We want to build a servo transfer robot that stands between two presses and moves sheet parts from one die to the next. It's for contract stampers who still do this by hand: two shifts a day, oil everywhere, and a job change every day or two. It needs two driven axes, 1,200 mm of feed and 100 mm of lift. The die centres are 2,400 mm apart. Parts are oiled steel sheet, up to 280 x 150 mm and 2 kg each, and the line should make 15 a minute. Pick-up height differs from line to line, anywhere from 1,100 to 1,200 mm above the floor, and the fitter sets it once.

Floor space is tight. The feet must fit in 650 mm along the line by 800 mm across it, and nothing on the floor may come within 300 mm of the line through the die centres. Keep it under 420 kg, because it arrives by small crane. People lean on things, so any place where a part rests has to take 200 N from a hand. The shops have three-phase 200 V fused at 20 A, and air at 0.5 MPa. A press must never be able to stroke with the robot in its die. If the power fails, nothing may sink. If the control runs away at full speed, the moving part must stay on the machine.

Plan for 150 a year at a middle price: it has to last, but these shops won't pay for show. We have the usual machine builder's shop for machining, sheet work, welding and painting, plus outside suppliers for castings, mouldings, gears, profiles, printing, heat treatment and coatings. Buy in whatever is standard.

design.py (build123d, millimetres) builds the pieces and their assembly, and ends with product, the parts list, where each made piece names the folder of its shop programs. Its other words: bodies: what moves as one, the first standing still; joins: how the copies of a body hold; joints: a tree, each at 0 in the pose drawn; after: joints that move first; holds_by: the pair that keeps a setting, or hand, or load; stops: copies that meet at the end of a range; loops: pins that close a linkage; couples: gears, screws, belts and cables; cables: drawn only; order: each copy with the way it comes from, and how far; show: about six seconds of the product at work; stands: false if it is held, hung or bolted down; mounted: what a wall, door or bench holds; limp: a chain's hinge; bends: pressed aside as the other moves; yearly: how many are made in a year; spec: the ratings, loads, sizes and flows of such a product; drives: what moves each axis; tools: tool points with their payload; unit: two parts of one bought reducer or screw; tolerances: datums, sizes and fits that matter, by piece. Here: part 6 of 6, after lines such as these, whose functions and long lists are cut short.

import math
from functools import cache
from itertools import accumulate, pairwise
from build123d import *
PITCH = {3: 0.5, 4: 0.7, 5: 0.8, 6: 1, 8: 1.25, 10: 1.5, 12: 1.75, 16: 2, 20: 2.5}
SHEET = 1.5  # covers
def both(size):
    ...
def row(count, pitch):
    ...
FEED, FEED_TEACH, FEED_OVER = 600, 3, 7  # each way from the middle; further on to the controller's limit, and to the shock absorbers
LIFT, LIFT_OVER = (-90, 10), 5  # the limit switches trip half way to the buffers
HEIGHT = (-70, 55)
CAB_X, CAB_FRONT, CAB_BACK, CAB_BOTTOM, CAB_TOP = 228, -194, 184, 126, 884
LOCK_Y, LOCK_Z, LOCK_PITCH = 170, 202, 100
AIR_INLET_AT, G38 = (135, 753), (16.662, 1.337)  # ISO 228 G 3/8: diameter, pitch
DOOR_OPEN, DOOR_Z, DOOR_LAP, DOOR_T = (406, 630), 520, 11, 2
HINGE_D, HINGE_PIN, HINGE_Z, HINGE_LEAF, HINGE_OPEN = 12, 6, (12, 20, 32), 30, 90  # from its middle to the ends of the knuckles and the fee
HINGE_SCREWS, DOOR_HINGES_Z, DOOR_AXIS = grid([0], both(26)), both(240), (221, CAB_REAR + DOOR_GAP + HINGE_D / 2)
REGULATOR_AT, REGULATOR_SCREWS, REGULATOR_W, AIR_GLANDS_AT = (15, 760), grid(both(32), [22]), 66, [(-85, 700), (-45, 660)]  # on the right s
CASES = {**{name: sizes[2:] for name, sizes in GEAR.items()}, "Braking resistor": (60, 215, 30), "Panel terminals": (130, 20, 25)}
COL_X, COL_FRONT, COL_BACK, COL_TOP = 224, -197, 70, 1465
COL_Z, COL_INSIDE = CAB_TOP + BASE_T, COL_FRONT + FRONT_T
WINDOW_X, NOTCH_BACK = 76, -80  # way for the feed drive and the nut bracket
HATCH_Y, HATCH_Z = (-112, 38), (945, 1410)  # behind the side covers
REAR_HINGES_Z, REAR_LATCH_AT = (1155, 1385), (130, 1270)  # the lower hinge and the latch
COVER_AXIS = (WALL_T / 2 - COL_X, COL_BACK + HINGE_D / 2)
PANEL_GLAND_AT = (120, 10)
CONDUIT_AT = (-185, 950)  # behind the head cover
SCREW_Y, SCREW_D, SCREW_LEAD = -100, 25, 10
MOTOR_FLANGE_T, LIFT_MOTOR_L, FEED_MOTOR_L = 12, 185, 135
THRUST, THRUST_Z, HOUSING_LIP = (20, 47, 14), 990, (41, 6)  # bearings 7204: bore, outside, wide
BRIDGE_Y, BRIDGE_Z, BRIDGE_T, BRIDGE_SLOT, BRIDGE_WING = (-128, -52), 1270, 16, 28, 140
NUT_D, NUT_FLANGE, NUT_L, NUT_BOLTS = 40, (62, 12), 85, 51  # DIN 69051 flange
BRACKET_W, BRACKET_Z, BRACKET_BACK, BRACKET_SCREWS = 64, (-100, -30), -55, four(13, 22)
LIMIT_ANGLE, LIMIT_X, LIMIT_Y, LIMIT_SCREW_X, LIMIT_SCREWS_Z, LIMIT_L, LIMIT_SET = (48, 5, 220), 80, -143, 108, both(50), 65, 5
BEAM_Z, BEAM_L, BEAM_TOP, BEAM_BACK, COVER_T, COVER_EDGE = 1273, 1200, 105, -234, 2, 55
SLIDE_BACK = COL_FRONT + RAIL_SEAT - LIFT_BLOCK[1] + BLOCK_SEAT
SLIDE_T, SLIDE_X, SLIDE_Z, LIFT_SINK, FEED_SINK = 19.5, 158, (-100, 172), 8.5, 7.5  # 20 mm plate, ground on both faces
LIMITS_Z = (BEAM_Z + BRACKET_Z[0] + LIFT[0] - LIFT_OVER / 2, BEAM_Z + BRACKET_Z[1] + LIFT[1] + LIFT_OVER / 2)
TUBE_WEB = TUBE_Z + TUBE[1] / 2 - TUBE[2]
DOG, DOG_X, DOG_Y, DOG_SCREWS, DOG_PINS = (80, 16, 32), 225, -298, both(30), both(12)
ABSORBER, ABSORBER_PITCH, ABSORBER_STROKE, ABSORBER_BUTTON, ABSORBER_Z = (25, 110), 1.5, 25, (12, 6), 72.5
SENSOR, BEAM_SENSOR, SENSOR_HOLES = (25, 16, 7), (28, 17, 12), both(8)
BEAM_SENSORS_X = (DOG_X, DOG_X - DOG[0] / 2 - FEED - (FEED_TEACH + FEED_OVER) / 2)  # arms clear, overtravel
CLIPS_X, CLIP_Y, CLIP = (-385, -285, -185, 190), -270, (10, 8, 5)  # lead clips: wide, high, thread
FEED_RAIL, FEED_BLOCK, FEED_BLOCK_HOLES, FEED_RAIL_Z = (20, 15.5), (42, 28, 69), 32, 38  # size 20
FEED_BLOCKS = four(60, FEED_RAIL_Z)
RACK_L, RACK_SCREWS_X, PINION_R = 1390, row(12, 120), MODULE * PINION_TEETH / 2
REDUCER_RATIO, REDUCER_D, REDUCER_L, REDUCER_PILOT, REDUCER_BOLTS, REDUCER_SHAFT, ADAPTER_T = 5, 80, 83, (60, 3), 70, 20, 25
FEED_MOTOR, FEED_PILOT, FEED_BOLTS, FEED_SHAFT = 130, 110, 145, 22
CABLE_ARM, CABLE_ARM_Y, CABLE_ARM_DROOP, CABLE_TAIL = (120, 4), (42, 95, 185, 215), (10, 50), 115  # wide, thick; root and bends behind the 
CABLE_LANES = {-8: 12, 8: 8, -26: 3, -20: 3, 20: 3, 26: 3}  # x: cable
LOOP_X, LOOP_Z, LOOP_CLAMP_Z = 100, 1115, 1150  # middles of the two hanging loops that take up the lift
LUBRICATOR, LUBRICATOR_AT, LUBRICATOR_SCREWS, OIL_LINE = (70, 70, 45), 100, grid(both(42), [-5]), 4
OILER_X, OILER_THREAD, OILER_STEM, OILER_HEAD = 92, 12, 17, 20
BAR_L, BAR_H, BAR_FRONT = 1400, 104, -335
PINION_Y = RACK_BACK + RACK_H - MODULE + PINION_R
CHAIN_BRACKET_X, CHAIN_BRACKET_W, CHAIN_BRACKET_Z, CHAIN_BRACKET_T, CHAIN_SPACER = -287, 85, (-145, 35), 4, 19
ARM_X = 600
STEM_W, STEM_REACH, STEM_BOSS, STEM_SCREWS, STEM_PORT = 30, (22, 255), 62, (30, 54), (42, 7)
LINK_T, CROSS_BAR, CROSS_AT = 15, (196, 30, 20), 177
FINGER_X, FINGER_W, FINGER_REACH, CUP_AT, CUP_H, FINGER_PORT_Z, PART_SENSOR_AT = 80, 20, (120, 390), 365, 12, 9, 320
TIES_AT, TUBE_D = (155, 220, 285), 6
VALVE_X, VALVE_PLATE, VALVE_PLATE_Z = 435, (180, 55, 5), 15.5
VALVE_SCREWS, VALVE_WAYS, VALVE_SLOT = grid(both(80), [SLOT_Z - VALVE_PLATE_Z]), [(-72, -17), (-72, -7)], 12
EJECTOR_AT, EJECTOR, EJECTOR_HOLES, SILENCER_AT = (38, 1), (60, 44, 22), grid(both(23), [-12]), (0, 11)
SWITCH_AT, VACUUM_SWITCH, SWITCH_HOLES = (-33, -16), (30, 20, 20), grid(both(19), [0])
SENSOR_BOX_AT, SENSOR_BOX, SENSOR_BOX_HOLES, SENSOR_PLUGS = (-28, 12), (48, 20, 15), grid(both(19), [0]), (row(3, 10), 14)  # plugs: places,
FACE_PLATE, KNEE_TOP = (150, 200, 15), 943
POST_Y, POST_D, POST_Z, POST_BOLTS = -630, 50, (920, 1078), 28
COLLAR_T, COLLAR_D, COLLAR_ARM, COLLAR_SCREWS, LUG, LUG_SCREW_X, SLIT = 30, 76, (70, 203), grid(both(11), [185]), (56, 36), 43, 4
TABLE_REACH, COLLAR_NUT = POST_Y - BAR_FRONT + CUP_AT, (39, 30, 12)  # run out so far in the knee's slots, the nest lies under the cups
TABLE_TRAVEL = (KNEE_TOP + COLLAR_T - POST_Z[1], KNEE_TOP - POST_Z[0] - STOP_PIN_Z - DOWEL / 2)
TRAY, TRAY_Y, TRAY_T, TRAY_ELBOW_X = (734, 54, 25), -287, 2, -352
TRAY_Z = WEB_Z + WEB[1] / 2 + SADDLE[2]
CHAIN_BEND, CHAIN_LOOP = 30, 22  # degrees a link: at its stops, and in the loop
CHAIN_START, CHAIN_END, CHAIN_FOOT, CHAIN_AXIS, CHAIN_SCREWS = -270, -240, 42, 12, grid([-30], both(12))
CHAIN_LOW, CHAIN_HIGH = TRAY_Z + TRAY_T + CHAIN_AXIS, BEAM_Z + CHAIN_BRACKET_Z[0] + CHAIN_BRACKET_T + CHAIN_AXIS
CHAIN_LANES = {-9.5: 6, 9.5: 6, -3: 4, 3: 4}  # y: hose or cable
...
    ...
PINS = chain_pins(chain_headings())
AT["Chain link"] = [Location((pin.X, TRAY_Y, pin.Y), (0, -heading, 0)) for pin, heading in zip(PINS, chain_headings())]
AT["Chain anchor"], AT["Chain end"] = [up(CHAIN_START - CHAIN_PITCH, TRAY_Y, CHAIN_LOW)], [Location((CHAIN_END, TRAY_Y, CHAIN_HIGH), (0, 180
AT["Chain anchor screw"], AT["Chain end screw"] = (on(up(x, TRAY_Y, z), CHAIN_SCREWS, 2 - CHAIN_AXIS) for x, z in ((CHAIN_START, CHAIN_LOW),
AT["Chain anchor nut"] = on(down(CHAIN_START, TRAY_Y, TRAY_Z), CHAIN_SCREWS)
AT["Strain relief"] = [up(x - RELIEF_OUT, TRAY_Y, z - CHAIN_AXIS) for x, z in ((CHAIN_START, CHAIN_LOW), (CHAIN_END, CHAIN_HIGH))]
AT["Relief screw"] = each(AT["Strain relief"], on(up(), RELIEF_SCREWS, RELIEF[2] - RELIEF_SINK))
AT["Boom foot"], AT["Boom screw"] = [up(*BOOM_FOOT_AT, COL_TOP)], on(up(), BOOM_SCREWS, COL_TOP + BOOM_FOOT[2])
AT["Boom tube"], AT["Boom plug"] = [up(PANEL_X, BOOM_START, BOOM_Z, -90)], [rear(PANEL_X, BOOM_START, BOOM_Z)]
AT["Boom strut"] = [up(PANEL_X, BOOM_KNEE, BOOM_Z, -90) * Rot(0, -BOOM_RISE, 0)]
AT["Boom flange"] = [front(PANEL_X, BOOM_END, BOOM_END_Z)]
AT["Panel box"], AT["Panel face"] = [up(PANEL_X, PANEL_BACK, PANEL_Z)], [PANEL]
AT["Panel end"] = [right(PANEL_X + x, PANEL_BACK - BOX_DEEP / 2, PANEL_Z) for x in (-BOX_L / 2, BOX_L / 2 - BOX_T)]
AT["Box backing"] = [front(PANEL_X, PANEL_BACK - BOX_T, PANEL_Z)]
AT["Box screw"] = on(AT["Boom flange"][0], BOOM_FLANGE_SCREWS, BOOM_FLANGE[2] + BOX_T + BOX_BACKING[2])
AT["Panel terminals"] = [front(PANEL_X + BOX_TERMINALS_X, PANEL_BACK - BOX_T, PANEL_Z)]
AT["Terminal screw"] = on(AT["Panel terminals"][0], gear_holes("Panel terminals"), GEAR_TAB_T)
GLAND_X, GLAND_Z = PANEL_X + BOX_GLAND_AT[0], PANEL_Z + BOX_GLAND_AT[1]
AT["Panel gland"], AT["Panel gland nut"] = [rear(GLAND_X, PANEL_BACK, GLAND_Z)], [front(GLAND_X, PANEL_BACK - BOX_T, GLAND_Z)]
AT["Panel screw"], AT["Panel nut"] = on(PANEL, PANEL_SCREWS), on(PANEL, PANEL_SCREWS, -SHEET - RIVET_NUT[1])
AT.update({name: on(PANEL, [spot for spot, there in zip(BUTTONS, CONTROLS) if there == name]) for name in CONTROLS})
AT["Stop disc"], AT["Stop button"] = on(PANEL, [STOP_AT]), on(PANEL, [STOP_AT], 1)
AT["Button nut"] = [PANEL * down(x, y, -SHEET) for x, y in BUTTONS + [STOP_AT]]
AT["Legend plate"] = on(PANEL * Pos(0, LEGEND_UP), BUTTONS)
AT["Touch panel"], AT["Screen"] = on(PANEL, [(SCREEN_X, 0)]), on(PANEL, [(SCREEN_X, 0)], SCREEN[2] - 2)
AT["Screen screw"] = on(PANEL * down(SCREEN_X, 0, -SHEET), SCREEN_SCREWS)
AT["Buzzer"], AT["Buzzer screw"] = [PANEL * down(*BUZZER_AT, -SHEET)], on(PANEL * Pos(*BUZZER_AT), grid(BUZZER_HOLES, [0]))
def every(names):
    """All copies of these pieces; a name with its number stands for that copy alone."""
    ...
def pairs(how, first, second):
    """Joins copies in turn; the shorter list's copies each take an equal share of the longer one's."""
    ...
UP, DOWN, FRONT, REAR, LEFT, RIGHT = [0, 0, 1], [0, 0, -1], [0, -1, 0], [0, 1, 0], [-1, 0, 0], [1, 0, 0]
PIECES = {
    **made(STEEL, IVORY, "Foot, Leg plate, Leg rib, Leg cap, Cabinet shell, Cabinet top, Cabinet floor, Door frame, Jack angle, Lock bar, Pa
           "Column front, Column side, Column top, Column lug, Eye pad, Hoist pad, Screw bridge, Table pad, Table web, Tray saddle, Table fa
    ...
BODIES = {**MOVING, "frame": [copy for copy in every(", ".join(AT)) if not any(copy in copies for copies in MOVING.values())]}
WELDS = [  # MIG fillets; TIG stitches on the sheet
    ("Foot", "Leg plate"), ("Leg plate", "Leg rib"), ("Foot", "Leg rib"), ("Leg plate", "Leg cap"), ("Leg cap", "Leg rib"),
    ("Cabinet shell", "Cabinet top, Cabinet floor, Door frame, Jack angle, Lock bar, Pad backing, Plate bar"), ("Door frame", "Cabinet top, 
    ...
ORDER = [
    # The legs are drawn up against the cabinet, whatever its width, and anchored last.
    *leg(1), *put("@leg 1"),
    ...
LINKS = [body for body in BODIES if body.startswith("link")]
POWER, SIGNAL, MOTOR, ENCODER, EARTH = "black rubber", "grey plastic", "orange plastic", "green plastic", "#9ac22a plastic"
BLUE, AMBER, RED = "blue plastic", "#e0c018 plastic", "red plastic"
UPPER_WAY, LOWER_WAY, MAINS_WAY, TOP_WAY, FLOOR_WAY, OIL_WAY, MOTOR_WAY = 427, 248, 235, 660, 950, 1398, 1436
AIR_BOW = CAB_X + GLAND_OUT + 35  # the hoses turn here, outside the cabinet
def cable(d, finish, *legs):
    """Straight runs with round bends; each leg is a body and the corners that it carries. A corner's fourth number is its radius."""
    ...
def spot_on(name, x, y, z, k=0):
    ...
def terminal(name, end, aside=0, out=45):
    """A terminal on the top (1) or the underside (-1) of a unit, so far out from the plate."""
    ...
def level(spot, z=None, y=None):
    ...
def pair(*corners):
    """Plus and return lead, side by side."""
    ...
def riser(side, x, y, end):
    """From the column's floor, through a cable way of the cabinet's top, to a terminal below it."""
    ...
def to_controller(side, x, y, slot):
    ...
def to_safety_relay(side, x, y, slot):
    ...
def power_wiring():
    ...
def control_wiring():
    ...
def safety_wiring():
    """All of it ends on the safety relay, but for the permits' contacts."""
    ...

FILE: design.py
def column_wiring():
    plug_y, plug_z, web = PINION_Y + FEED_MOTOR / 2 - 5 + PLUG_OUT, FEED_FLANGE_Z + FEED_MOTOR_L - PLUG_Z - PLUG_LEG, TUBE_WEB - CLIP[1] / 2

    def looped(d, finish, run, x, way):
        """Off the cable arm and through its clamp, round a hanging loop, up through a clamp on the column, and down to a cable way."""
        side, radius = math.copysign(1, x), LOOP_X - abs(x)
        near, far = (x, spot_on("Cable clamp", x, 0, d / 2 + 0.2)[1]), (side * (LOOP_X + radius), HATCH_Y[1] - d / 2 - 0.2)
        return cable(d, finish, ("beam", *run, (*near, MOTOR_WAY - 24, 55), (*near, FEED_FLANGE_Z + ARM_TOP - CABLE_TAIL)),
                     ("frame", (*near, LOOP_Z - radius, radius), (*far, LOOP_Z - radius, radius), (*far, LOOP_CLAMP_Z + 65), (far[0], -65, LOOP_CLAMP_Z + 65), (way[0][0], -85, FLOOR_WAY), *way))

    cables = [looped(CABLE_LANES[8 * side], finish, [(side * PLUG_X, plug_y, plug_z), (side * PLUG_X, plug_y, MOTOR_WAY + 1)], 8 * side,
                     riser(side, -8 * side, -8, terminal("Feed amplifier", 1, 20 * side, 150))) for side, finish in ((-1, MOTOR), (1, ENCODER))]
    for k, (x, half) in enumerate([(x * half, half) for x in BEAM_SENSORS_X for half in both(1)]):
        side, z, lane = math.copysign(1, x), BEAM_Z + half * web, 4 * half
        edge, gate, under, cross = side * (SLIDE_X + 9), side * (WINDOW_X - 4), BEAM_Z + half * 57, BEAM_Z + 55 + lane
        run = [(x, DOG_Y + BEAM_SENSOR[1] / 2, z), (x, CLIP_Y, z, 9), (edge, CLIP_Y, z, 9), (edge, CLIP_Y, under, 9), (edge, -243, under), (edge, -224, cross), (gate, -224, cross),
               (gate, -160 - lane, cross), (gate, -160 - lane, MOTOR_WAY + lane), (gate, -130, MOTOR_WAY + lane), (side * 45, -100, MOTOR_WAY)]
        way = (to_safety_relay if k < 2 else to_controller)(side, -10 * side, 12 + lane, k)
        cables.append(looped(3, AMBER if k < 2 else POWER, run, side * (23 + 3 * half), way))
    for k, z in enumerate(LIMITS_Z):
        tail, way = (BRACKET_W / 2 + 2 + LIMIT_L, LIMIT_Y, z), to_controller(1, 6 + 6 * k, -18, 4 + k)
        cables.append(cable(4, POWER, ("frame", tail, (way[0][0], LIMIT_Y, z), level(way[0], y=LIMIT_Y), *way)))
    return cables


def oil_lines():
    """From the lubricator over the screw bridge and down behind the slide: to the four feed blocks, the ball nut and the rack."""
    lane, lines = WINDOW_X - 8.5, []
    ends = [(x, z, [(x, SLIDE_BACK + 30, BEAM_Z + z), (x, SLIDE_BACK + FITTING_OUT - 8, BEAM_Z + z)]) for x, z in FEED_BLOCKS]
    nut = BRACKET_Z[0] - NUT_FLANGE[1] / 2
    ends += [(-1, nut, [(-lane, SCREW_Y, BEAM_Z + nut), (-NUT_FLANGE[0] / 2, SCREW_Y, BEAM_Z + nut)]),
             (1, 0, [(x, SLIDE_BACK + OILER_HEAD - 6, BEAM_Z) for x in (lane, OILER_X - 7)])]
    for x, z, end in ends:
        side, shift = math.copysign(1, x), 5 * {FEED_RAIL_Z: 1, -FEED_RAIL_Z: 0}.get(z, -1)
        port, fall = spot_on("Lubricator", side * LUBRICATOR[0] / 2, 20, 22 - shift), COL_INSIDE + 3 - shift
        lines.append(cable(OIL_LINE, "white plastic", ("beam", port, (side * lane, *port[1:]), (side * lane, port[1], OIL_WAY + shift), (side * lane, fall, OIL_WAY + shift),
                                                        (side * lane, fall, BEAM_Z + z), *end)))
    return lines

def panel_wiring():
    gland, entry = (*PANEL_GLAND_AT, COL_TOP + GLAND_OUT), (GLAND_X, PANEL_BACK + GLAND_OUT, GLAND_Z)
    beside, arch = PANEL_X - BOOM[0] / 2 - 10, COL_TOP + 95
    conduit = [gland, level(gland, arch), (beside, -140, arch), (beside, BOOM_KNEE - 15, BOOM_Z + 10), level(entry, y=entry[1] + 45), entry]
    lane, backs, (_, high, deep) = PANEL_BACK - 42, PANEL_FRONT + BUTTON_DEEP, CASES["Panel terminals"]
    units = [(PANEL_X + x, backs, PANEL_Z + z) for x, z in BUTTONS] + [(PANEL_X + BUZZER_AT[0], PANEL_FRONT + SHEET + 18, PANEL_Z + BUZZER_AT[1])]
    screen, stop = (PANEL_X + SCREEN_X - 40, PANEL_FRONT + 30, PANEL_Z), (PANEL_X + STOP_AT[0], backs - 1, PANEL_Z + STOP_AT[1])
    strip = [spot_on("Panel terminals", x, 0, deep) for x in row(13, 10)]

    def along_boom(shift, way, x):
        end = spot_on("Panel terminals", x, -high / 2, deep - 5)
        run, inside = [(x + shift, y, z) for x, y, z in (level(gland, COL_TOP - 120), *conduit[1:-1])], PANEL_BACK - 36
        return ("frame", *reversed(way), level(way[0], y=-35), level(way[0], BRIDGE_Z - 60, -35), *run, (GLAND_X + shift, inside, GLAND_Z, 21), level(end, GLAND_Z, inside), end)

    def lead(start, end):
        return start, level(start, y=lane), level(end, y=lane), end

    return [
        cable(18, POWER, ("frame", *conduit)),
        cable(7, SIGNAL, along_boom(-3, to_controller(1, 8, 4, 7), 0)),
        cable(6, AMBER, along_boom(3.5, to_safety_relay(1, 18, 8, 2), 30)),
        cable(4, SIGNAL, ("frame", *lead(strip[-2], screen))),
        cable(4, AMBER, ("frame", *lead(strip[-1], stop))),
        *[core for start, unit in zip(strip, units) for core in pair(*lead(start, unit))],
    ]


def air_supply():
    inlet, supply = (18 - CAB_X, *AIR_INLET_AT), spot_on("Air unit", -REGULATOR_W / 2, 0, 20)
    (out_y, out_z), (in_y, in_z) = AIR_GLANDS_AT
    switch, signal = spot_on("Air unit", -24, 25, 50), terminal("Motion controller", 1, 24, 85)
    return [
        cable(8, BLUE, ("frame", inlet, (60, *inlet[1:]), (110, out_y, out_z), (AIR_BOW, out_y, out_z), (AIR_BOW, out_y, supply[2]), (supply[0], out_y + 25, supply[2]), supply)),
        cable(4, SIGNAL, ("frame", switch, level(switch, y=in_y), (AIR_BOW, in_y, in_z + 4), (signal[0], in_y, in_z + 4), level(signal, in_z - 20), signal))]


def arm_feeders(side):
    """An arm's hose from the air unit and its cable from the controller, as far as the column's floor."""
    port, (y, z) = spot_on("Air unit", 8 * side, -22, 22), AIR_GLANDS_AT[1]
    y, way = y + 3.2 * side, riser(-1, -16, 4 + 4 * side, port)[:2]
    hose = [port, level(port, z + 45), (AIR_BOW, y, z + 45), (AIR_BOW, y, z - 2), (150, y, z - 2), (60, 80, TOP_WAY), level(way[1], TOP_WAY, 80), *reversed(way)]
    return hose, to_controller(-1, -4 * side, -20, 8 + (side > 0))[::-1]


def tool_lines():
    """Hose and cable of each arm run unbroken through conduit, chain and duct."""
    duct, face, gap = BAR_FRONT + 24, BAR_FRONT - VALVE_PLATE[2], BAR_FRONT - CHAIN_SPACER + 6
    mouth, tray = (CONDUIT_AT[0], COL_FRONT - ELBOW_OUT, CONDUIT_AT[1] - ELBOW_LEG), (TRAY_ELBOW_X + ELBOW_LEG, TRAY_Y, TRAY_Z - ELBOW_OUT)
    conduit = cable(18, POWER, ("frame", mouth, level(mouth, mouth[2] - 55), (tray[0] + 70, tray[1] + 30, tray[2]), tray))
    lines = [conduit]
    for k, side in enumerate(both(1)):
        arm, plate_z = side * ARM_X, BEAM_Z + VALVE_PLATE_Z
        ejector, switch = side * (VALVE_X + EJECTOR_AT[0]), side * (VALVE_X + SWITCH_AT[0])
        (way, hose_z), (_, lead_z) = ((side * (VALVE_X + x), plate_z + z) for x, z in VALVE_WAYS)
        trunk = spot_on("Sensor box", -SENSOR_BOX[0] / 2 - SENSOR_PLUGS[1], 0, SENSOR_BOX[2] / 2, k)
        plugs = [spot_on("Sensor box", x, 0, SENSOR_BOX[2] + SENSOR_PLUGS[1], k) for x in SENSOR_PLUGS[0]]
        hose_end = [(way, face - 30, hose_z), (ejector - side * 55, face - 30, plate_z - 5), (ejector - side * 45, face - 14, plate_z - 3), (ejector - side * EJECTOR[0] / 2, face - 14, plate_z - 3)]
        lead_end = [(way, face - 12, lead_z), (way - side * 18, face - 12, lead_z), (way - side * 18, *trunk[1:]), trunk]
        for (lane, finish, z, end), feeder in zip(((9.5 * side, POWER, hose_z, hose_end), (3 * side, SIGNAL, lead_z, lead_end)), arm_feeders(side)):
            y, x, rise, d = TRAY_Y + lane, CHAIN_BRACKET_X + lane, CHAIN_END - RELIEF_OUT - 29 - 0.7 * lane, CHAIN_LANES[lane]
            elbow, up_y = (mouth[0] + lane / 3, mouth[1], CONDUIT_AT[1]), TRAY_Y + lane / 3
            chain = [(link, ((a.X + b.X) / 2, y, (a.Y + b.Y) / 2)) for link, (a, b) in zip(LINKS, pairwise(PINS))]
            first = cable(d, finish, ("frame", *feeder, level(elbow, y=-100), (*elbow, 15), level(elbow, mouth[2])))
            last = cable(d, finish, ("frame", level(tray, y=up_y), (TRAY_ELBOW_X, up_y, tray[2], 15), (TRAY_ELBOW_X, up_y, CHAIN_LOW + 2, 15), (CHAIN_START - RELIEF_OUT - 8, y, CHAIN_LOW),
                                     (CHAIN_START - 20, y, CHAIN_LOW)), *chain,
                         ("bar", (CHAIN_END - 20, y, CHAIN_HIGH), (rise, y, CHAIN_HIGH, 18), (rise, gap, CHAIN_HIGH, 18), (rise, gap, CHAIN_HIGH + 45), (x, gap, BEAM_Z - 45), (x, gap, z),
                          (x + side * 12, duct, z), (way, duct, z), *end))
            lines.append({**first, "through": first["through"] + conduit["through"][1:-1] + last["through"]})
        port = (arm - side * FITTING_OUT, BAR_FRONT - STEM_PORT[0], BEAM_Z - LINK_T - FITTING_AXIS)
        under = (ejector, face - 11, plate_z + EJECTOR_AT[1] - EJECTOR[1] / 2)
        sensor, coil = spot_on("Part sensor", 0, 0, 3, k), (ejector - side * 17, face - EJECTOR[2] - 6, plate_z + 10)
        sensor, gauge_lead = level(sensor, y=sensor[1] + SENSOR[0] / 2), (switch, face - 10, plate_z + SWITCH_AT[1] - 10)
        lines += [
            cable(TUBE_D, POWER, ("bar", under, level(under, under[2] - 32), (port[0] - side * 45, *port[1:]), port)),
            cable(4, POWER, ("bar", (switch + side * 8, *gauge_lead[1:]), (switch + side * 8, face - 10, plate_z - 44), (ejector - side * 20, face - 10, plate_z - 44), (ejector - side * 20, *under[1:]))),
            cable(3, POWER, ("bar", gauge_lead, level(gauge_lead, plate_z - 44), level(plugs[0], plate_z - 44, face - 48), level(plugs[0], y=face - 48), plugs[0])),
            cable(3, POWER, ("bar", sensor, level(sensor, y=BAR_FRONT - 100), (plugs[1][0] + side * 50, BAR_FRONT - 75, sensor[2] - 8), level(plugs[1], y=face - 55), plugs[1])),
            cable(2, RED, ("bar", coil, level(coil, y=face - 42), level(plugs[2], y=face - 42), plugs[2]))]
        for hand in both(1):
            fitting, left_of = (arm + hand * (STEM_W / 2 + FITTING_OUT - 8), port[1], BEAM_Z + STEM_PORT[1]), arm + hand * FINGER_X - FINGER_W / 2
            run, cup = (left_of - TUBE_D / 2 - 0.3, BAR_FRONT - FINGER_REACH[0], BEAM_Z - LINK_T / 2), (left_of - FITTING_AXIS, BAR_FRONT - CUP_AT + 5, BEAM_Z - LINK_T + FINGER_PORT_Z)
            lines.append(cable(TUBE_D, AMBER, ("bar", fitting, (run[0] + hand * 8, *fitting[1:]), run, level(run, y=BAR_FRONT - TIES_AT[-1] - 15), level(cup, y=cup[1] + 30), cup)))
    return lines


# Rails. 200 V, three phases, 15 A, in 2.5 mm2: mains gland, main switch, 20 A breaker, noise filter, two contactors in series, both amplifiers.
#   Earth: the mains core to the plate's stud, and on to cabinet, door and column; amplifiers by their feet on the bare plate; motors and beam by the motor cables' fourth core.
#   24 V, 5 A: from the power supply, behind the filter and its own 4 A breaker, to the terminal block, and on to controller, safety relay, interface board, fan and panel;
#   the amplifiers' logic directly (3.8 A in all).
#   Air, 0.5 MPa: inlet, air unit on the cabinet's outside, conduit, cable chain and the bar's duct to one ejector an arm; from there through the stem to two cups.
#   Oil: six metered lines from the lubricator on the beam to the feed blocks, the rack's felt and the ball nut. The lift blocks carry their own.
# Feed motor (11 A, 33 A peak) and its encoder: feed amplifier, by an orange 4 x 2.5 mm2 and a green cable, which hang in loops of 90 mm radius in the column.
# Braking resistor (120 W at full pace): feed amplifier; its thermal switch: safety relay, which drops the contactors.
# Lift motor (6 A, 18 A peak) and its encoder: lift amplifier, by an orange 4 x 1.5 mm2 and a green cable. Lift brake (0.8 A): relay K1 of the interface board, fed by the safety relay, grey lead.
# Two feed overtravel and two lift limit switches, and the pressure switch: inputs of the controller, one lead each.
# Ejector valves, vacuum switch and part sensor of each arm plug into its sensor box; one grey cable an arm goes from there through the chain to the controller.
# Touch panel, buttons, lamps and buzzer: the panel's terminal strip, and from there the controller, by the grey cable in the boom's conduit. Fan (0.2 A): the terminal block, red and blue leads.
# Safety relay, all yellow cables, each signal in two channels:
#   In: stop button and reset button, by the boom's conduit; both arms-clear switches; the presses' stop buttons; and at the fence socket the doors of the line's fence, inside which
#   the robot works, the start and reset station outside it, and the enabling grip, without which nothing moves while a door is open (teaching, 250 mm/s).
#   On a stop the permits fall and both presses get a stop at once; the amplifiers brake; the lift brake is set, and 0.1 s later torque goes off and both contactors drop. The vacuum stays on.
#   It starts again only by a reset, and only if the break contacts of both contactors and both permit relays have closed.
#   Stroke permit: each press gets one make contact of each force-guided permit relay. These pull in only while the stop loop is closed, both arms-clear switches see their dog and
#   the controller asks.
# Presses' top-of-stroke: relays K2 and K3 of the interface board, and from there the controller; their ready signals go to it directly.
CABLES = [*power_wiring(), *control_wiring(), *safety_wiring(), *column_wiring(), *oil_lines(), *panel_wiring(), *air_supply(), *tool_lines()]

JACK_DOWN, JACK_UP = (z / PITCH[20] * 360 for z in HEIGHT)
JACKS = [f"jack {k + 1}" for k in range(len(AT["Jack screw"]))]

# One cycle, as (feed, lift) and seconds: upstream, pick from die and table, carry a full stroke, lay down on table and die, back to the middle.
PICK = LIFT[0] + 1
CYCLE = [((0, 0), 0), ((-FEED, 0), 0.9), ((-FEED, PICK), 0.6), ((-FEED, 0), 0.6), ((FEED, 0), 1.6), ((FEED, PICK), 0.6), ((FEED, 0), 0.6), ((0, 0), 0.9)]


def stroke(start, end, seconds):
    """A smooth move in steps of about one link, with the cable chain rolling along; the links within its loop find their own place."""
    count, drawn, last, moves = max(4, round(math.dist(start, end) / 50)), chain_turns(), chain_turns(*start), []
    for before, share in pairwise(k / count for k in range(count + 1)):
        feed, lift = (a + share * (b - a) for a, b in zip(start, end))
        turns = chain_turns(feed, lift)
        links, last = {link: turn - rest for link, turn, was, rest in zip(LINKS, turns, last, drawn) if min(turn, was) < CHAIN_LOOP - 0.1}, turns
        moves.append({"move": {"feed": feed, "lift": lift, **links}, "seconds": seconds * (math.acos(1 - 2 * share) - math.acos(1 - 2 * before)) / math.pi, "steady": True})
    return moves


product = {
    "name": "Two-axis servo press-to-press transfer robot, 1200 mm feed",
    "yearly": 150,
    "pieces": PIECES,
    "bodies": BODIES,
    "joins": [
        *[join for a, b in WELDS for join in pairs("weld", a, b)],
        *pairs("clamp", "Coupling", "Lift motor shaft, Ball screw"), *pairs("clamp", "Reducer input", "Feed motor shaft"),
        # Bearing seats are k5, and ribs of plugs and bushes and the bulge of rivet nuts grip: all are drawn line to line
        *pairs("press", "Ball screw", "Thrust inner ring"), *pairs("press", "Arm mount", "Mount dowel"), *pairs("press", "Boom tube", "Boom plug"),
        *pairs("press", "Table post", "Stop pin"), *pairs("press", "Valve plate", "Valve bush"), *pairs("press", "Column base", "Riser bush"),
        *pairs("press", "Lift slide", "Channel dowel, Shelf dowel"), *pairs("press", "Feed bar", "Dog dowel"),
        *pairs("press", "Table riser", "Top dowel"), *[[f"Table riser-{2 - k // 2}", nut, "press"] for k, nut in enumerate(every("Top nut"))],
        *pairs("crimp", "Panel box", "Panel nut"), *pairs("glue", "Door", "Door gasket"),
        *pairs("glue", "Panel face", "Legend plate"), *pairs("glue", "Touch panel", "Screen"), *pairs("tie", "Finger", "Cable tie")],
    "joints": [
        *[{"name": name, "type": "screw", "on": "stand", "moves": name, "at": list(place.position), "axis": UP, "pitch": PITCH[20], "range": [JACK_DOWN, JACK_UP],
           "after": {"body height": HEIGHT[1]}, "holds_by": [f"Jack screw-{k + 1}", f"Jack nut-{k + 1}"]} for k, (name, place) in enumerate(zip(JACKS, AT["Jack nut"]))],

        {"name": "body height", "type": "slide", "on": "stand", "moves": "frame", "at": [0, 0, LOCK_Z], "axis": UP, "range": list(HEIGHT),
         "after": dict.fromkeys(JACKS, JACK_DOWN), "holds_by": ["Leg washer-1", "Leg plate-2"]},
        {"name": "table reach", "type": "slide", "on": "frame", "moves": "collar", "at": [0, POST_Y + COLLAR_SCREWS[0][1], KNEE_TOP], "axis": FRONT, "range": [0, TABLE_REACH],
         "holds_by": ["Collar arm-1", "Knee shelf-1"]},
        {"name": "table height", "type": "slide", "on": "collar", "moves": "table", "at": [0, POST_Y, KNEE_TOP], "axis": UP, "range": list(TABLE_TRAVEL),
         "holds_by": ["Collar arm-1", "Table post-1"]},
        {"name": "lift", "type": "slide", "on": "frame", "moves": "beam", "at": [0, SLIDE_BACK, BEAM_Z], "axis": UP, "range": list(LIFT)},
        {"name": "lift rotor", "type": "hinge", "on": "frame", "moves": "lift rotor", "at": [0, SCREW_Y, THRUST_Z], "axis": UP},
        {"name": "feed", "type": "slide", "on": "beam", "moves": "bar", "at": [0, FEED_SEAT, BEAM_Z], "axis": RIGHT, "range": list(both(FEED + FEED_TEACH))},
        *[{"name": f"absorber {k + 1}", "type": "slide", "on": "beam", "moves": f"absorber {k + 1}", "at": list(place.position), "axis": way, "range": [0, ABSORBER_STROKE],
           "holds_by": [f"Shock absorber-{k + 1}", f"Absorber rod-{k + 1}"]} for k, (place, way) in enumerate(zip(AT["Shock absorber"], (LEFT, RIGHT)))],
        {"name": "door", "type": "hinge", "on": "frame", "moves": "door", "at": [*DOOR_AXIS, DOOR_Z], "axis": DOWN, "range": [0, HINGE_OPEN], "after": {"latch 1": 90, "latch 2": 90},
         "holds_by": "hand"},
        {"name": "rear cover", "type": "hinge", "on": "frame", "moves": "rear cover", "at": [*COVER_AXIS, REAR_LATCH_AT[1]], "axis": UP, "range": [0, HINGE_OPEN], "after": {"latch 3": 90},
         "holds_by": "hand"},
        *[{"name": f"latch {k + 1}", "type": "hinge", "on": door, "moves": f"latch {k + 1}", "at": list(place.position), "axis": REAR, "range": [0, 90],
           "holds_by": [f"Latch body-{k + 1}", f"Latch key-{k + 1}"]} for k, (place, door) in enumerate(zip(AT["Latch body"], ("door", "door", "rear cover")))],
        {"name": "pinion", "type": "hinge", "on": "beam", "moves": "pinion", "at": [0, PINION_Y, BEAM_Z], "axis": UP},
        {"name": "feed rotor", "type": "hinge", "on": "beam", "moves": "feed rotor", "at": [0, PINION_Y, FEED_FLANGE_Z], "axis": UP},
        *[{"name": link, "type": "hinge", "on": before, "moves": link, "at": [pin.X, TRAY_Y, pin.Y], "axis": FRONT, "range": [-1 - turn, CHAIN_BEND - turn], "limp": True}
          for link, before, pin, turn in zip(LINKS, ["frame", *LINKS], PINS, chain_turns())]],
    "loops": [{"between": [LINKS[-1], "bar"], "at": [CHAIN_END, TRAY_Y, CHAIN_HIGH], "axis": FRONT}],
    "stops": [{"joint": "table height", "at": TABLE_TRAVEL[0], "between": ["Table base-1", "Collar arm-1"]},
              {"joint": "table height", "at": TABLE_TRAVEL[1], "between": ["Stop pin-1", "Collar arm-1"]}],
    "bends": [["Oiler felt-1", "Rack-1"]],
    "couples": [
        {"follows": "lift rotor", "drive": "lift", "ratio": -360 / SCREW_LEAD, "between": ["Ball screw-1", "Ball nut-1"], "unit": True},
        {"follows": "pinion", "drive": "feed", "ratio": math.degrees(1 / PINION_R), "between": ["Pinion-1", "Rack-1"]},
        {"follows": "feed rotor", "drive": "pinion", "ratio": REDUCER_RATIO, "between": ["Reducer input-1", "Reducer output-1"], "unit": True}],
    # Lift: 3.2 N m (9.6 peak) on a 10 mm lead at 90 %. Feed: 4.8 N m (14.4 peak) through 5:1 at 95 % on a pitch radius of 52 mm. Both at 3000 rpm.
    # With 2 kg on each arm the lift carries 870 N, and the feed needs 580 N for 14 m/s2.
    # A runaway at full speed, with the motor still driving, brings 250 J to an absorber that takes 340: 12 kN on a dog whose dowels bear 100. At its end 3.5 mm of rail are left.
    "drives": [
        {"joint": "lift", "by": ["Lift motor-1", "Lift motor shaft-1"], "rated": 1800, "peak": 5400, "speed": 500, "brake": True},
        {"joint": "feed", "by": ["Feed motor-1", "Feed motor shaft-1"], "rated": 435, "peak": 1310, "speed": 3260, "brake": False}],
    # Two cups hold 193 N on their lips. Their grooved tread grips oiled sheet with 0.5: 86 N with 2 kg, which need 28 N at 14 m/s2. Smooth cups (0.1) would not do.
    "tools": [{"on": f"Arm stem-{k + 1}", "at": [x, BAR_FRONT - CUP_AT, BEAM_Z - LINK_T - CUP_H], "payload_kg": 2} for k, x in enumerate(both(ARM_X))],
    # Dowel holes are reamed through both pieces on the bench, and the pairs are marked; the loose piece is then opened to its sliding fit.
    "tolerances": {"together": [["Beam channel", "Lift slide"], ["Drive shelf", "Lift slide"], ["Dog", "Feed bar"]]},
    "cables": CABLES,
    "order": ORDER,
    "show": [{"move": {"table reach": TABLE_REACH}, "seconds": 0.4}, *[move for (start, _), (end, seconds) in pairwise(CYCLE) for move in stroke(start, end, seconds)]],
    "mounted": every("Foot, Anchor"),
    "stands": False,
    "spec": {"grams": 377000, "volts": 200, "watts": 2700,
             "flows": [{"of": "air", "bar": 0.85, "in": list((elbow * Pos(2, 0, FITTING_AXIS)).position), "out": list((cup * Pos(0, 0, 2 - CUP_H)).position), "bore": 2}
                       for elbow, cup in zip(AT["Cup elbow"], AT["Vacuum cup"])]},
}
